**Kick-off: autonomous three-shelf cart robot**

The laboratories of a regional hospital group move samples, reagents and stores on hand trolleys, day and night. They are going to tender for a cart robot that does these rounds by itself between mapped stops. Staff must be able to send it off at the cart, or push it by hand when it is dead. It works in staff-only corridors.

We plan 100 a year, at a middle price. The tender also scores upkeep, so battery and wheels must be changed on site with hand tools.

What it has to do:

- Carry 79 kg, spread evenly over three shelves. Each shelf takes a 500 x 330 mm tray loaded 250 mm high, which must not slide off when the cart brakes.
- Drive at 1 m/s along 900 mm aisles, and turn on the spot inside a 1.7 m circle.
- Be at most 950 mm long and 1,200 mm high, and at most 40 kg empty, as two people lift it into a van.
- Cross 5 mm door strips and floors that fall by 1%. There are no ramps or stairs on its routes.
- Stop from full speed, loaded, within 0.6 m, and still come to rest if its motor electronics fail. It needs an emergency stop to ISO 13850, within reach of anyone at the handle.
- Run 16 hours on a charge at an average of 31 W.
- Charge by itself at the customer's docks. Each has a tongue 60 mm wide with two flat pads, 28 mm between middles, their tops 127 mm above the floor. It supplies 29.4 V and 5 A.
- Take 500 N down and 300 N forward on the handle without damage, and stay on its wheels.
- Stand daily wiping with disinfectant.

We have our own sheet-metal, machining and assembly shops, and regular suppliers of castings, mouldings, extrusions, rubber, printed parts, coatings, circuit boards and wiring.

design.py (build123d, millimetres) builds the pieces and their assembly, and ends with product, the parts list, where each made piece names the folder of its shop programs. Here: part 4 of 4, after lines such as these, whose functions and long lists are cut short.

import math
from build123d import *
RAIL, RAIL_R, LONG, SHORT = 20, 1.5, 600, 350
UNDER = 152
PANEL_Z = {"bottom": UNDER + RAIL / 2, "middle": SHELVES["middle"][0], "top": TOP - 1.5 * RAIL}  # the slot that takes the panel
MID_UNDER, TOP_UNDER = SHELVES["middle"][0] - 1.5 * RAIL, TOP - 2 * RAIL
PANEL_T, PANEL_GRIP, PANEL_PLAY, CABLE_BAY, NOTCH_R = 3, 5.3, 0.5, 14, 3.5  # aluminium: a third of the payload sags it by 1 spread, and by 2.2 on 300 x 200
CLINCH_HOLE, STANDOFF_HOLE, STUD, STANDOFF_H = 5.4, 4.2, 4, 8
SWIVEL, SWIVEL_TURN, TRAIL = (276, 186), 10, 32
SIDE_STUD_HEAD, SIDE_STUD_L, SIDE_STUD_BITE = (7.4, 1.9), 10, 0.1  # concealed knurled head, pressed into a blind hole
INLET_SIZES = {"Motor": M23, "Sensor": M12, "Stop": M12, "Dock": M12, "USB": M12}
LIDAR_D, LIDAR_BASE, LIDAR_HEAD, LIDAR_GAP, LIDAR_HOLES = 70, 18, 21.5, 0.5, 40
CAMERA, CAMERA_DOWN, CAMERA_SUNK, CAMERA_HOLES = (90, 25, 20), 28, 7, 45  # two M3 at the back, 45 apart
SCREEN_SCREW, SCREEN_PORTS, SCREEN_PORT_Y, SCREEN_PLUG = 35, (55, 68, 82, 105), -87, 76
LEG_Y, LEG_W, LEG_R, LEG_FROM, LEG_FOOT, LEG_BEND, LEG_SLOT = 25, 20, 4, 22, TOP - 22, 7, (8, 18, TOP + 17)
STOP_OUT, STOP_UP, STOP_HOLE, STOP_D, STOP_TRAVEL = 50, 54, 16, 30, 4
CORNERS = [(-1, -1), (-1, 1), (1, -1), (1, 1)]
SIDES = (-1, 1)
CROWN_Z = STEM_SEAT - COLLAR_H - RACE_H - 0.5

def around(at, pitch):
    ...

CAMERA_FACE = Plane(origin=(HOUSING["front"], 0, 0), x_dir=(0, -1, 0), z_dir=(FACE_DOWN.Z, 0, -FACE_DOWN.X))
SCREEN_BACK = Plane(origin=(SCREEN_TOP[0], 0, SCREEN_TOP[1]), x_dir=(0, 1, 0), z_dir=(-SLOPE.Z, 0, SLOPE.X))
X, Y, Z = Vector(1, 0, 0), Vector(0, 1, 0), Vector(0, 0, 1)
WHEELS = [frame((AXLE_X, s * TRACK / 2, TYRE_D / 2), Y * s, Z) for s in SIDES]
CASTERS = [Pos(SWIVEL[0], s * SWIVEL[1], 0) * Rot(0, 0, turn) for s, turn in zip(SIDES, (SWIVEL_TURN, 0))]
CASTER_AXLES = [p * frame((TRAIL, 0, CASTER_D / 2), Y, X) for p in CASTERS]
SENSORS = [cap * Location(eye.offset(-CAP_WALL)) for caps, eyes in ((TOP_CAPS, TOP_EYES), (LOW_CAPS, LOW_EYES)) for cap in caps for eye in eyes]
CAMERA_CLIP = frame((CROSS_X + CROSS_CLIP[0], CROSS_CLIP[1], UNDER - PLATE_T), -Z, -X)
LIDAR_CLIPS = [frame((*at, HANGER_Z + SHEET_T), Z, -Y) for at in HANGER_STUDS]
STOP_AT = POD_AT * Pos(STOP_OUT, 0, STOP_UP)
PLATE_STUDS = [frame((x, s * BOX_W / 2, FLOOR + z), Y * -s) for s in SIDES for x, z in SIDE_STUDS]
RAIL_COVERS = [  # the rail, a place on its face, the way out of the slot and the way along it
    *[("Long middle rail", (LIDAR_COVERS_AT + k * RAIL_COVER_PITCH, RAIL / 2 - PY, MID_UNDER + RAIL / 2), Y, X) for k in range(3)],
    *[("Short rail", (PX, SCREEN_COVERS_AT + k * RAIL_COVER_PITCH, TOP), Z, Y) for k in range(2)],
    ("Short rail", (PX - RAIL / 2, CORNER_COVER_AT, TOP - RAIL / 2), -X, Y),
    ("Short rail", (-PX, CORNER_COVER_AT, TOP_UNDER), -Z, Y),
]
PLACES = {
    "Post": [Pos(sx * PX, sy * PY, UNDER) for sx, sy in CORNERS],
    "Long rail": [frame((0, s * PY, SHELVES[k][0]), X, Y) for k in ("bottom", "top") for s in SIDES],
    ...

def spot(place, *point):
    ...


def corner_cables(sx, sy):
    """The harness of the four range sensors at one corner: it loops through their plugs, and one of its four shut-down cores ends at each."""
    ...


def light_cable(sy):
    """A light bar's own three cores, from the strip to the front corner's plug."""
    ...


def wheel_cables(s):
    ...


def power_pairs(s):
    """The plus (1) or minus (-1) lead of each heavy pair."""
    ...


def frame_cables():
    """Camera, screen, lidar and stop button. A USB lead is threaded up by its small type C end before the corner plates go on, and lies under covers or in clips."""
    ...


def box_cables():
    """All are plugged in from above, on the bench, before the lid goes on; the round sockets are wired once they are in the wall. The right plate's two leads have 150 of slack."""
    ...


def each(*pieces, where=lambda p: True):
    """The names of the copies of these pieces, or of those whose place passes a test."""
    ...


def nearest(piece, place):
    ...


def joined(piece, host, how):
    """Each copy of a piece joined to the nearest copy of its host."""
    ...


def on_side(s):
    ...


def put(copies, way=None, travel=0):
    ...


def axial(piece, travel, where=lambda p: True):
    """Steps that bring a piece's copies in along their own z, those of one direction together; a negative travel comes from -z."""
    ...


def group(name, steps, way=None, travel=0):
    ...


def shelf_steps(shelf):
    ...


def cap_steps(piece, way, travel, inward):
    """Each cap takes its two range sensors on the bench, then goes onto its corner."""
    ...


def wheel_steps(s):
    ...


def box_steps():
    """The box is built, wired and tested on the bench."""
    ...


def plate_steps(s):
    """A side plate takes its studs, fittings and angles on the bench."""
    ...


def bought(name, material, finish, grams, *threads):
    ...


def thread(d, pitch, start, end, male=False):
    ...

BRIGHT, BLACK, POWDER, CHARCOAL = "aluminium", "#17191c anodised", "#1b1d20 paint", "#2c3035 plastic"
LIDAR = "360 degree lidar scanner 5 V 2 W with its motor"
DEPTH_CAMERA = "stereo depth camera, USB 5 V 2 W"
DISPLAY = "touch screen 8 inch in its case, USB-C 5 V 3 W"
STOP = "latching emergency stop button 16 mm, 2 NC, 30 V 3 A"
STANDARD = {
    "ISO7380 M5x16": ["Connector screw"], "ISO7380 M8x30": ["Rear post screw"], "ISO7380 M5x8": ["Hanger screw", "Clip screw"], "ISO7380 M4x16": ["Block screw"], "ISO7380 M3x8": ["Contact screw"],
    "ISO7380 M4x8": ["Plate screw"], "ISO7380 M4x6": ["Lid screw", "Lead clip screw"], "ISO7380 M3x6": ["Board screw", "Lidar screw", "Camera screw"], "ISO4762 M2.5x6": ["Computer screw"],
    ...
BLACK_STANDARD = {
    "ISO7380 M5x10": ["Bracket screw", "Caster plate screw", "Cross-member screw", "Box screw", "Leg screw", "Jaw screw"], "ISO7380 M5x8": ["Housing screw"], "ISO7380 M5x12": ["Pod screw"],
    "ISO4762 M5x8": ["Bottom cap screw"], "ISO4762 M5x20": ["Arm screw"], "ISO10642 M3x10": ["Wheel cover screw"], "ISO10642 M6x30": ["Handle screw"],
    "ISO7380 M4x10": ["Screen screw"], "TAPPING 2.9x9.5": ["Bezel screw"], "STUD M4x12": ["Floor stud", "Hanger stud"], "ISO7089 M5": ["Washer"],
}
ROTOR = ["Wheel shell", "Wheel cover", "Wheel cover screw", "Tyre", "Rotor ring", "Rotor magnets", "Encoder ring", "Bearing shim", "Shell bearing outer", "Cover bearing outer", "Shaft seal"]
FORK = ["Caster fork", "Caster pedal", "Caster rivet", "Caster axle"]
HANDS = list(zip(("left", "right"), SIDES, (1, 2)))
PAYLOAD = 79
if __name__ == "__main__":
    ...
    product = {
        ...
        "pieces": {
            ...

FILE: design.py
            "Lidar base": bought(LIDAR, "ABS", "black plastic", 120, *[thread(3, 0.5, (*at, 0), (*at, -6)) for at in around((0, 0), (LIDAR_HOLES, LIDAR_HOLES))]),
            "Lidar head": bought(LIDAR, "ABS", "black plastic", 70),
            "Camera": bought(DEPTH_CAMERA, "aluminium", "#3a3b3d paint", 70, *[thread(3, 0.5, (s * CAMERA_HOLES / 2, 0, 0), (s * CAMERA_HOLES / 2, 0, 5)) for s in SIDES]),
            "Camera lens": bought(DEPTH_CAMERA, "glass", "#101418 plastic", 0.5),
            "Camera glass": bought(DEPTH_CAMERA, "glass", "#6d6862 plastic", 3),
            "Screen": bought(DISPLAY, "aluminium", POWDER, 380, *[thread(4, 0.7, (s * LEG_Y, -SCREEN_SCREW, 0), (s * LEG_Y, -SCREEN_SCREW, 7)) for s in SIDES]),
            "Screen glass": bought(DISPLAY, "glass", "#0c1420 plastic", 42),
            "Screen port": bought(DISPLAY, "steel", "nickel", 1),
            "Stop switch": bought(STOP, "PA6", "yellow plastic", 18, thread(STOP_HOLE, 1, (0, 0, 0), (0, 0, -10), True)),
            "Stop knob": bought(STOP, "PA6", "red plastic", 7),
            "Plate stud": bought("clinch stud M4 x 10 with a concealed knurled head", "stainless steel", "steel", 1.3, thread(STUD, 0.7, (0, 0, 0), (0, 0, SIDE_STUD_L), True)),
            "Front post screw": {"bought": "ISO4762 M8x30", "finish": "zinc steel"},
            **{piece: {"bought": size} for size, pieces in STANDARD.items() for piece in pieces},
            **{piece: {"bought": size, "finish": "blackened steel"} for size, pieces in BLACK_STANDARD.items() for piece in pieces},
        },
        "bodies": {
            "frame": each("Post"),
            **{f"{hand} wheel": each(*ROTOR, where=on_side(s)) for hand, s, k in HANDS},
            **{f"{hand} fork": each(*FORK, where=on_side(s)) for hand, s, k in HANDS},
            **{f"{hand} caster wheel": each("Caster wheel", "Caster tread", where=on_side(s)) for hand, s, k in HANDS},
            "lidar head": each("Lidar head"),
            "stop knob": each("Stop knob"),
        },
        "joins": [
            *[[name, nearest("Long middle rail" if abs(place.position.Z - PANEL_Z["middle"]) < RAIL else "Long rail", place), "snap"] for name, place in zip(each("Long gasket"), PLACES["Long gasket"])],
            *[[name, nearest("Short middle rail" if abs(place.position.Z - PANEL_Z["middle"]) < RAIL else "Short rail", place), "snap"] for name, place in zip(each("Short gasket"), PLACES["Short gasket"])],
            *joined("Outer cover", "Post", "snap"), *joined("Inner cover", "Post", "snap"), *joined("Cable cover", "Post", "snap"), *joined("Light diffuser", "Long rail", "snap"),
            *[[name, nearest(host, Pos(at)), "snap"] for name, (host, at, out, along) in zip(each("Rail cover"), RAIL_COVERS)],
            *joined("LED strip", "Long rail", "glue"), *joined("Cap sleeve", "Top cap", "press"),
            *[[name, nearest("Top cap" if place.position.Z > MID_UNDER else "Bottom cap", place), "glue"] for name, place in zip(each("Range sensor"), SENSORS)],
            *joined("Stator carrier", "Axle", "press"), *joined("Stator core", "Stator carrier", "press"), *joined("Encoder head", "Axle", "glue"),
            *joined("Lead sleeve", "Axle", "glue"),  # set in silicone, which also plugs the axle's bore round the lead
            *joined("Shell bearing inner", "Axle", "press"), *joined("Cover bearing inner", "Axle", "press"),  # the standing rings are a push fit against their shoulders
            *joined("Shell bearing outer", "Wheel shell", "press"), *joined("Cover bearing outer", "Wheel cover", "press"),  # with retaining compound, as warm aluminium lets go
            *joined("Shaft seal", "Wheel cover", "press"), *joined("Rotor ring", "Wheel shell", "glue"), *joined("Tyre", "Wheel shell", "glue"), *joined("Encoder ring", "Wheel cover", "glue"),
            # Studs, standoffs and clinch nuts are clinched: the sheet flows into a groove under their heads
            *[pair for piece in ("Floor stud", "Board standoff", "Computer standoff", "Clinch nut") for pair in joined(piece, "Box tray", "press")], *joined("Angle nut", "Angle", "press"), *joined("Hanger stud", "Lidar hanger", "press"),
            *[[name, "Side plate-1" if place.position.Y < 0 else "Switch plate-1", "press"] for name, place in zip(each("Plate stud"), PLATE_STUDS)],
            *[[name, "Left bracket-1" if place.position.Y < 0 else "Right bracket-1", "press"] for name, place in zip(each("Bracket pin"), PLACES["Bracket pin"])],
            *joined("Patch plug", "USB socket", "press"), *joined("Port plug", "Computer", "press"), *joined("Battery plug", "Battery", "press"),
            *joined("Battery pad", "Side plate", "glue"), *joined("Handle plug", "Handle bar", "glue"),
        ],
        "joints": [
            *[{"name": f"{hand} wheel", "type": "hinge", "on": "frame", "moves": f"{hand} wheel", "at": WHEELS[k - 1].position, "axis": -Y} for hand, s, k in HANDS],
            *[{"name": f"{hand} swivel", "type": "hinge", "on": "frame", "moves": f"{hand} fork", "at": spot(CASTERS[k - 1], 0, 0, CROWN_Z), "axis": Z} for hand, s, k in HANDS],
            *[{"name": f"{hand} caster wheel", "type": "hinge", "on": f"{hand} fork", "moves": f"{hand} caster wheel", "at": CASTER_AXLES[k - 1].position, "axis": -Plane(CASTER_AXLES[k - 1]).z_dir} for hand, s, k in HANDS],
            {"name": "lidar", "type": "hinge", "on": "frame", "moves": "lidar head", "at": PLACES["Lidar head"][0].position, "axis": Z},
            {"name": "stop button", "type": "slide", "on": "frame", "moves": "stop knob", "at": STOP_AT.position, "axis": -Z, "range": [0, STOP_TRAVEL], "holds_by": ["Stop knob-1", "Stop switch-1"]},
        ],
        "stops": [{"joint": "stop button", "at": STOP_TRAVEL, "between": ["Stop knob-1", "Stop switch-1"]}],
        "drives": [
            *[{"joint": f"{hand} wheel", "by": [f"Stator core-{k}", f"Rotor magnets-{k}"], "rated": 5, "peak": 15, "speed": 1200, "brake": False} for hand, s, k in HANDS],
            {"joint": "lidar", "by": ["Lidar base-1", "Lidar head-1"], "rated": 0.01, "peak": 0.02, "speed": 3600, "brake": False},
        ],
        "rolls": {"along": -X, "wheels": [[f"{hand} {joint}", f"{tyre}-{k}"] for joint, tyre in (("wheel", "Tyre"), ("caster wheel", "Caster tread")) for hand, s, k in HANDS]},
        "tools": [{"on": name, "at": spot(place, 0, 0, PANEL_T), "payload_kg": PAYLOAD / 3} for name, place in zip(each("Shelf panel"), PLACES["Shelf panel"])],
        "carries": [{"on": [name], "newtons": math.ceil(PAYLOAD / 3 * 9.81)} for name in each("Shelf panel")],
        # Rails and what they feed
        #   25.2 V, battery, 20 A fuse, main switch: the four converters, all good for 36 V, behind a 4 A fuse, and through two drive relays in series the motor driver (8 A rated, held to 18 A, and to 24 A for one second)
        #   29.4 V 5 A charge, dock contacts or socket, an ideal diode each (0.1 W) and a 10 A fuse: battery. The dock has its own sense line;
        #     the charger's plug grounds the socket's inhibit pin, which keeps the second drive relay open and tells the controller
        #   12 V 1 A, converter on the power board: the relays' coils, the stop button's two channels and their timers, and the driver's stop input
        #   5.1 V 5 A, converter on the power board: computer, and on its port the camera alone (0.7 A peak of the ports' 1.2): 1.6 A, 3.2 peak
        #   5.1 V 5 A, converter on the power board: lidar and screen, each through a 2 A resettable fuse and the tail of its Y patch lead, which takes only data from the computer: 1 A, 2 peak
        #   5 V 2 A, converter on the power board: controller, speaker, and each light bar by three cores of its own from the front corner's plug
        #   3.3 V 1 A, converter on the controller: microcontroller, inertial sensor, CAN, and the 16 range sensors: a bus for each corner, and four shut-down lines to address them in turn
        #   Each motor: one channel of the driver, by one cable and an M23 plug: three phases (6 A rated, 21 A peak) and the screen on its 30 A poles;
        #     5 V, ground, the encoder's A, B and index, three Hall lines and the thermistor on its nine small ones
        #   Start: the controller proves both relays open and the brake resistor whole, and charges the driver through 22 ohm before the first relay closes
        #   What the battery can't take back, a chopper on the driver's side of the relays burns: 250 W from 31.5 V, with no help from the controller
        #   Stop button: one four-core cable. One contact switches the plus and the other the minus, so a short between them stops the cart; the controller reads and compares both.
        #     The driver's stop input is wired through both and brakes at once. A self-discharging timer in each channel drops its relay, after 0.7 and 0.8 s, and keeps it open while the button is down
        #   The dropped second relay lays the brake resistor across the driver: after a watchdog reset, or when a blown fuse lets the supply under 18 V, the loaded cart stops from 1 m/s in about 0.9 m
        #   The main switch's second pole lies in the resistor's lead. It stays shut at "off"; only at "push" does the cart roll freely
        #   The hub motors have no holding brake. The cart is for level floors, to 1.5 %: ramps are barred in its map, and the casters' pedals park it. There is no fan.
        "cables": [*[c for s in SIDES for c in wheel_cables(s) + power_pairs(s)], *[c for corner in CORNERS for c in corner_cables(*corner)], *[light_cable(s) for s in SIDES], *frame_cables(), *box_cables()],
        "order": [
            *group("bottom shelf", shelf_steps("bottom")),
            put(each("Post"), Z, 60),
            *group("middle shelf", shelf_steps("middle"), Z, 450),
            *group("top shelf", shelf_steps("top"), Z, 60),
            *cap_steps("Bottom cap", -Z, 50, 1), *axial("Bottom cap screw", 30),
            *[step for hand, s, k in HANDS for step in group(f"{hand} bracket", [put(each("Left bracket", "Right bracket", where=on_side(s))), put(each("Bracket pin", where=on_side(s)), Z, 10)], -Z, 20)],
            put(each("Left caster plate", "Right caster plate", "Cross-member"), -Z, 20),
            put(each("Front post screw", "Rear post screw", "Bracket screw", "Caster plate screw", "Cross-member screw"), -Z, 35),
            *wheel_steps(-1), *wheel_steps(1),
            # The casters are screwed in by their stems, not pushed
            *[put(each("Caster stem", *FORK, "Caster wheel", "Caster tread", where=on_side(s)), -Z, 20) for s in SIDES],
            put([*each("Contact block", "Cable clip"), nearest("Lead clip", CAMERA_CLIP)], -Z, 20), put(each("Charge contact", "Block screw", "Clip screw", "Lead clip screw"), -Z, 20), put(each("Contact screw"), -Z, 10),
            *group("box", box_steps(), -Z, 40), *axial("Washer", 5, lambda p: p.position.Z < UNDER), put(each("Box screw"), -Z, 15),
            *[step for kind in INLET_SIZES for step in axial(f"{kind} plug", 18)],
            put(each("Battery"), -Y, 135), {"put": each("Battery plug"), "path": [[10, 0, 0], [0, -30, 0]]}, *plate_steps(-1), *plate_steps(1), *axial("Plate screw", 10),
            *axial("LED strip", 20), *[put(each("Light diffuser", where=on_side(s)), Y * s, 10) for s in SIDES],
            *[put(each("Outer cover", "Inner cover", "Cable cover", where=lambda p: Plane(p).y_dir.dot(way) > 0.5), way, 10) for way in (X, -X, Y, -Y)],
            *[put(each("Rail cover", where=lambda p: Plane(p).y_dir.dot(way) > 0.5), way, 10) for way in (Y, Z, -X, -Z)],
            *cap_steps("Top cap", Z, 50, 26), put(each("Top cap screw"), Z, 35),
            *group("lidar", [put(each("Lidar hanger")), put(each("Hanger stud"), -Z, 15), put(each("Lidar base", "Lidar head"), -Z, 20),
                             put([*each("Lidar screw"), *[nearest("Lead clip", p) for p in LIDAR_CLIPS]], Z, 15), put(each("Hanger nut"), Z, 15)], -Z, 30),
            *[{"put": each(piece, where=lambda p: on_side(s)(p) and UNDER < p.position.Z < TOP_UNDER), "path": [[0, -15 * s, 0], [0, 0, -3 * RAIL]]} for piece in ("Washer", "Hanger screw") for s in SIDES],
            *group("camera", [put(each("Camera housing")), put(each("Camera", "Camera lens", "Camera glass"), CAMERA_FACE.z_dir, 35), *axial("Camera screw", 15)], -Z, 10), put(each("Housing screw"), -Z, 8),
            put(each("Camera bezel"), -Z + CAMERA_FACE.z_dir, 10), *axial("Bezel screw", 15),
            *group("stop button", [put(each("Stop pod")), put(each("Stop switch", "Stop knob"), Z, 25), put(["Panel nut-2"], -Z, 35)], X, 20),
            *axial("Washer", 5, lambda p: p.position.Z > TOP_UNDER), *axial("Pod screw", 15),
            *group("handle", [put(each("Handle bar")), *axial("Handle plug", 25), *[put(each("Handle arm", where=on_side(s)), Y * s, 10) for s in SIDES], *axial("Handle screw", 35)], X, 40),
            *axial("Arm screw", 50), *axial("Jaw screw", 15),
            *group("screen", [put(each("Screen", "Screen glass", "Screen port")), put(each("Screen leg"), -SCREEN_BACK.z_dir, 20), *axial("Screen screw", 15)], Z, 40), *axial("Leg screw", 120),
        ],
        "show": [
            {"move": {"lidar": 360}, "light": True, "seconds": 0.5, "steady": True},
            {"move": {"roll": 900, "left swivel": -SWIVEL_TURN, "lidar": 1800}, "seconds": 2.2},
            {"move": {"roll": 800, "left swivel": 180 - SWIVEL_TURN, "right swivel": -180, "lidar": 2520}, "seconds": 1, "steady": True},
            {"move": {"roll": 0, "lidar": 3960}, "seconds": 2},
            {"move": {"stop button": STOP_TRAVEL}, "seconds": 0.3},
        ],
        "spec": {
            "size": [757, 470, 1054], "grams": 33000, "volts": 25.2, "watts": 31, "run_hours": 16,
            "loads": [{"on": "Handle bar-1", "newtons": 500, "way": [0, 0, -1]}, {"on": "Handle bar-1", "newtons": 300, "way": [-1, 0, 0]}],
        },
    }
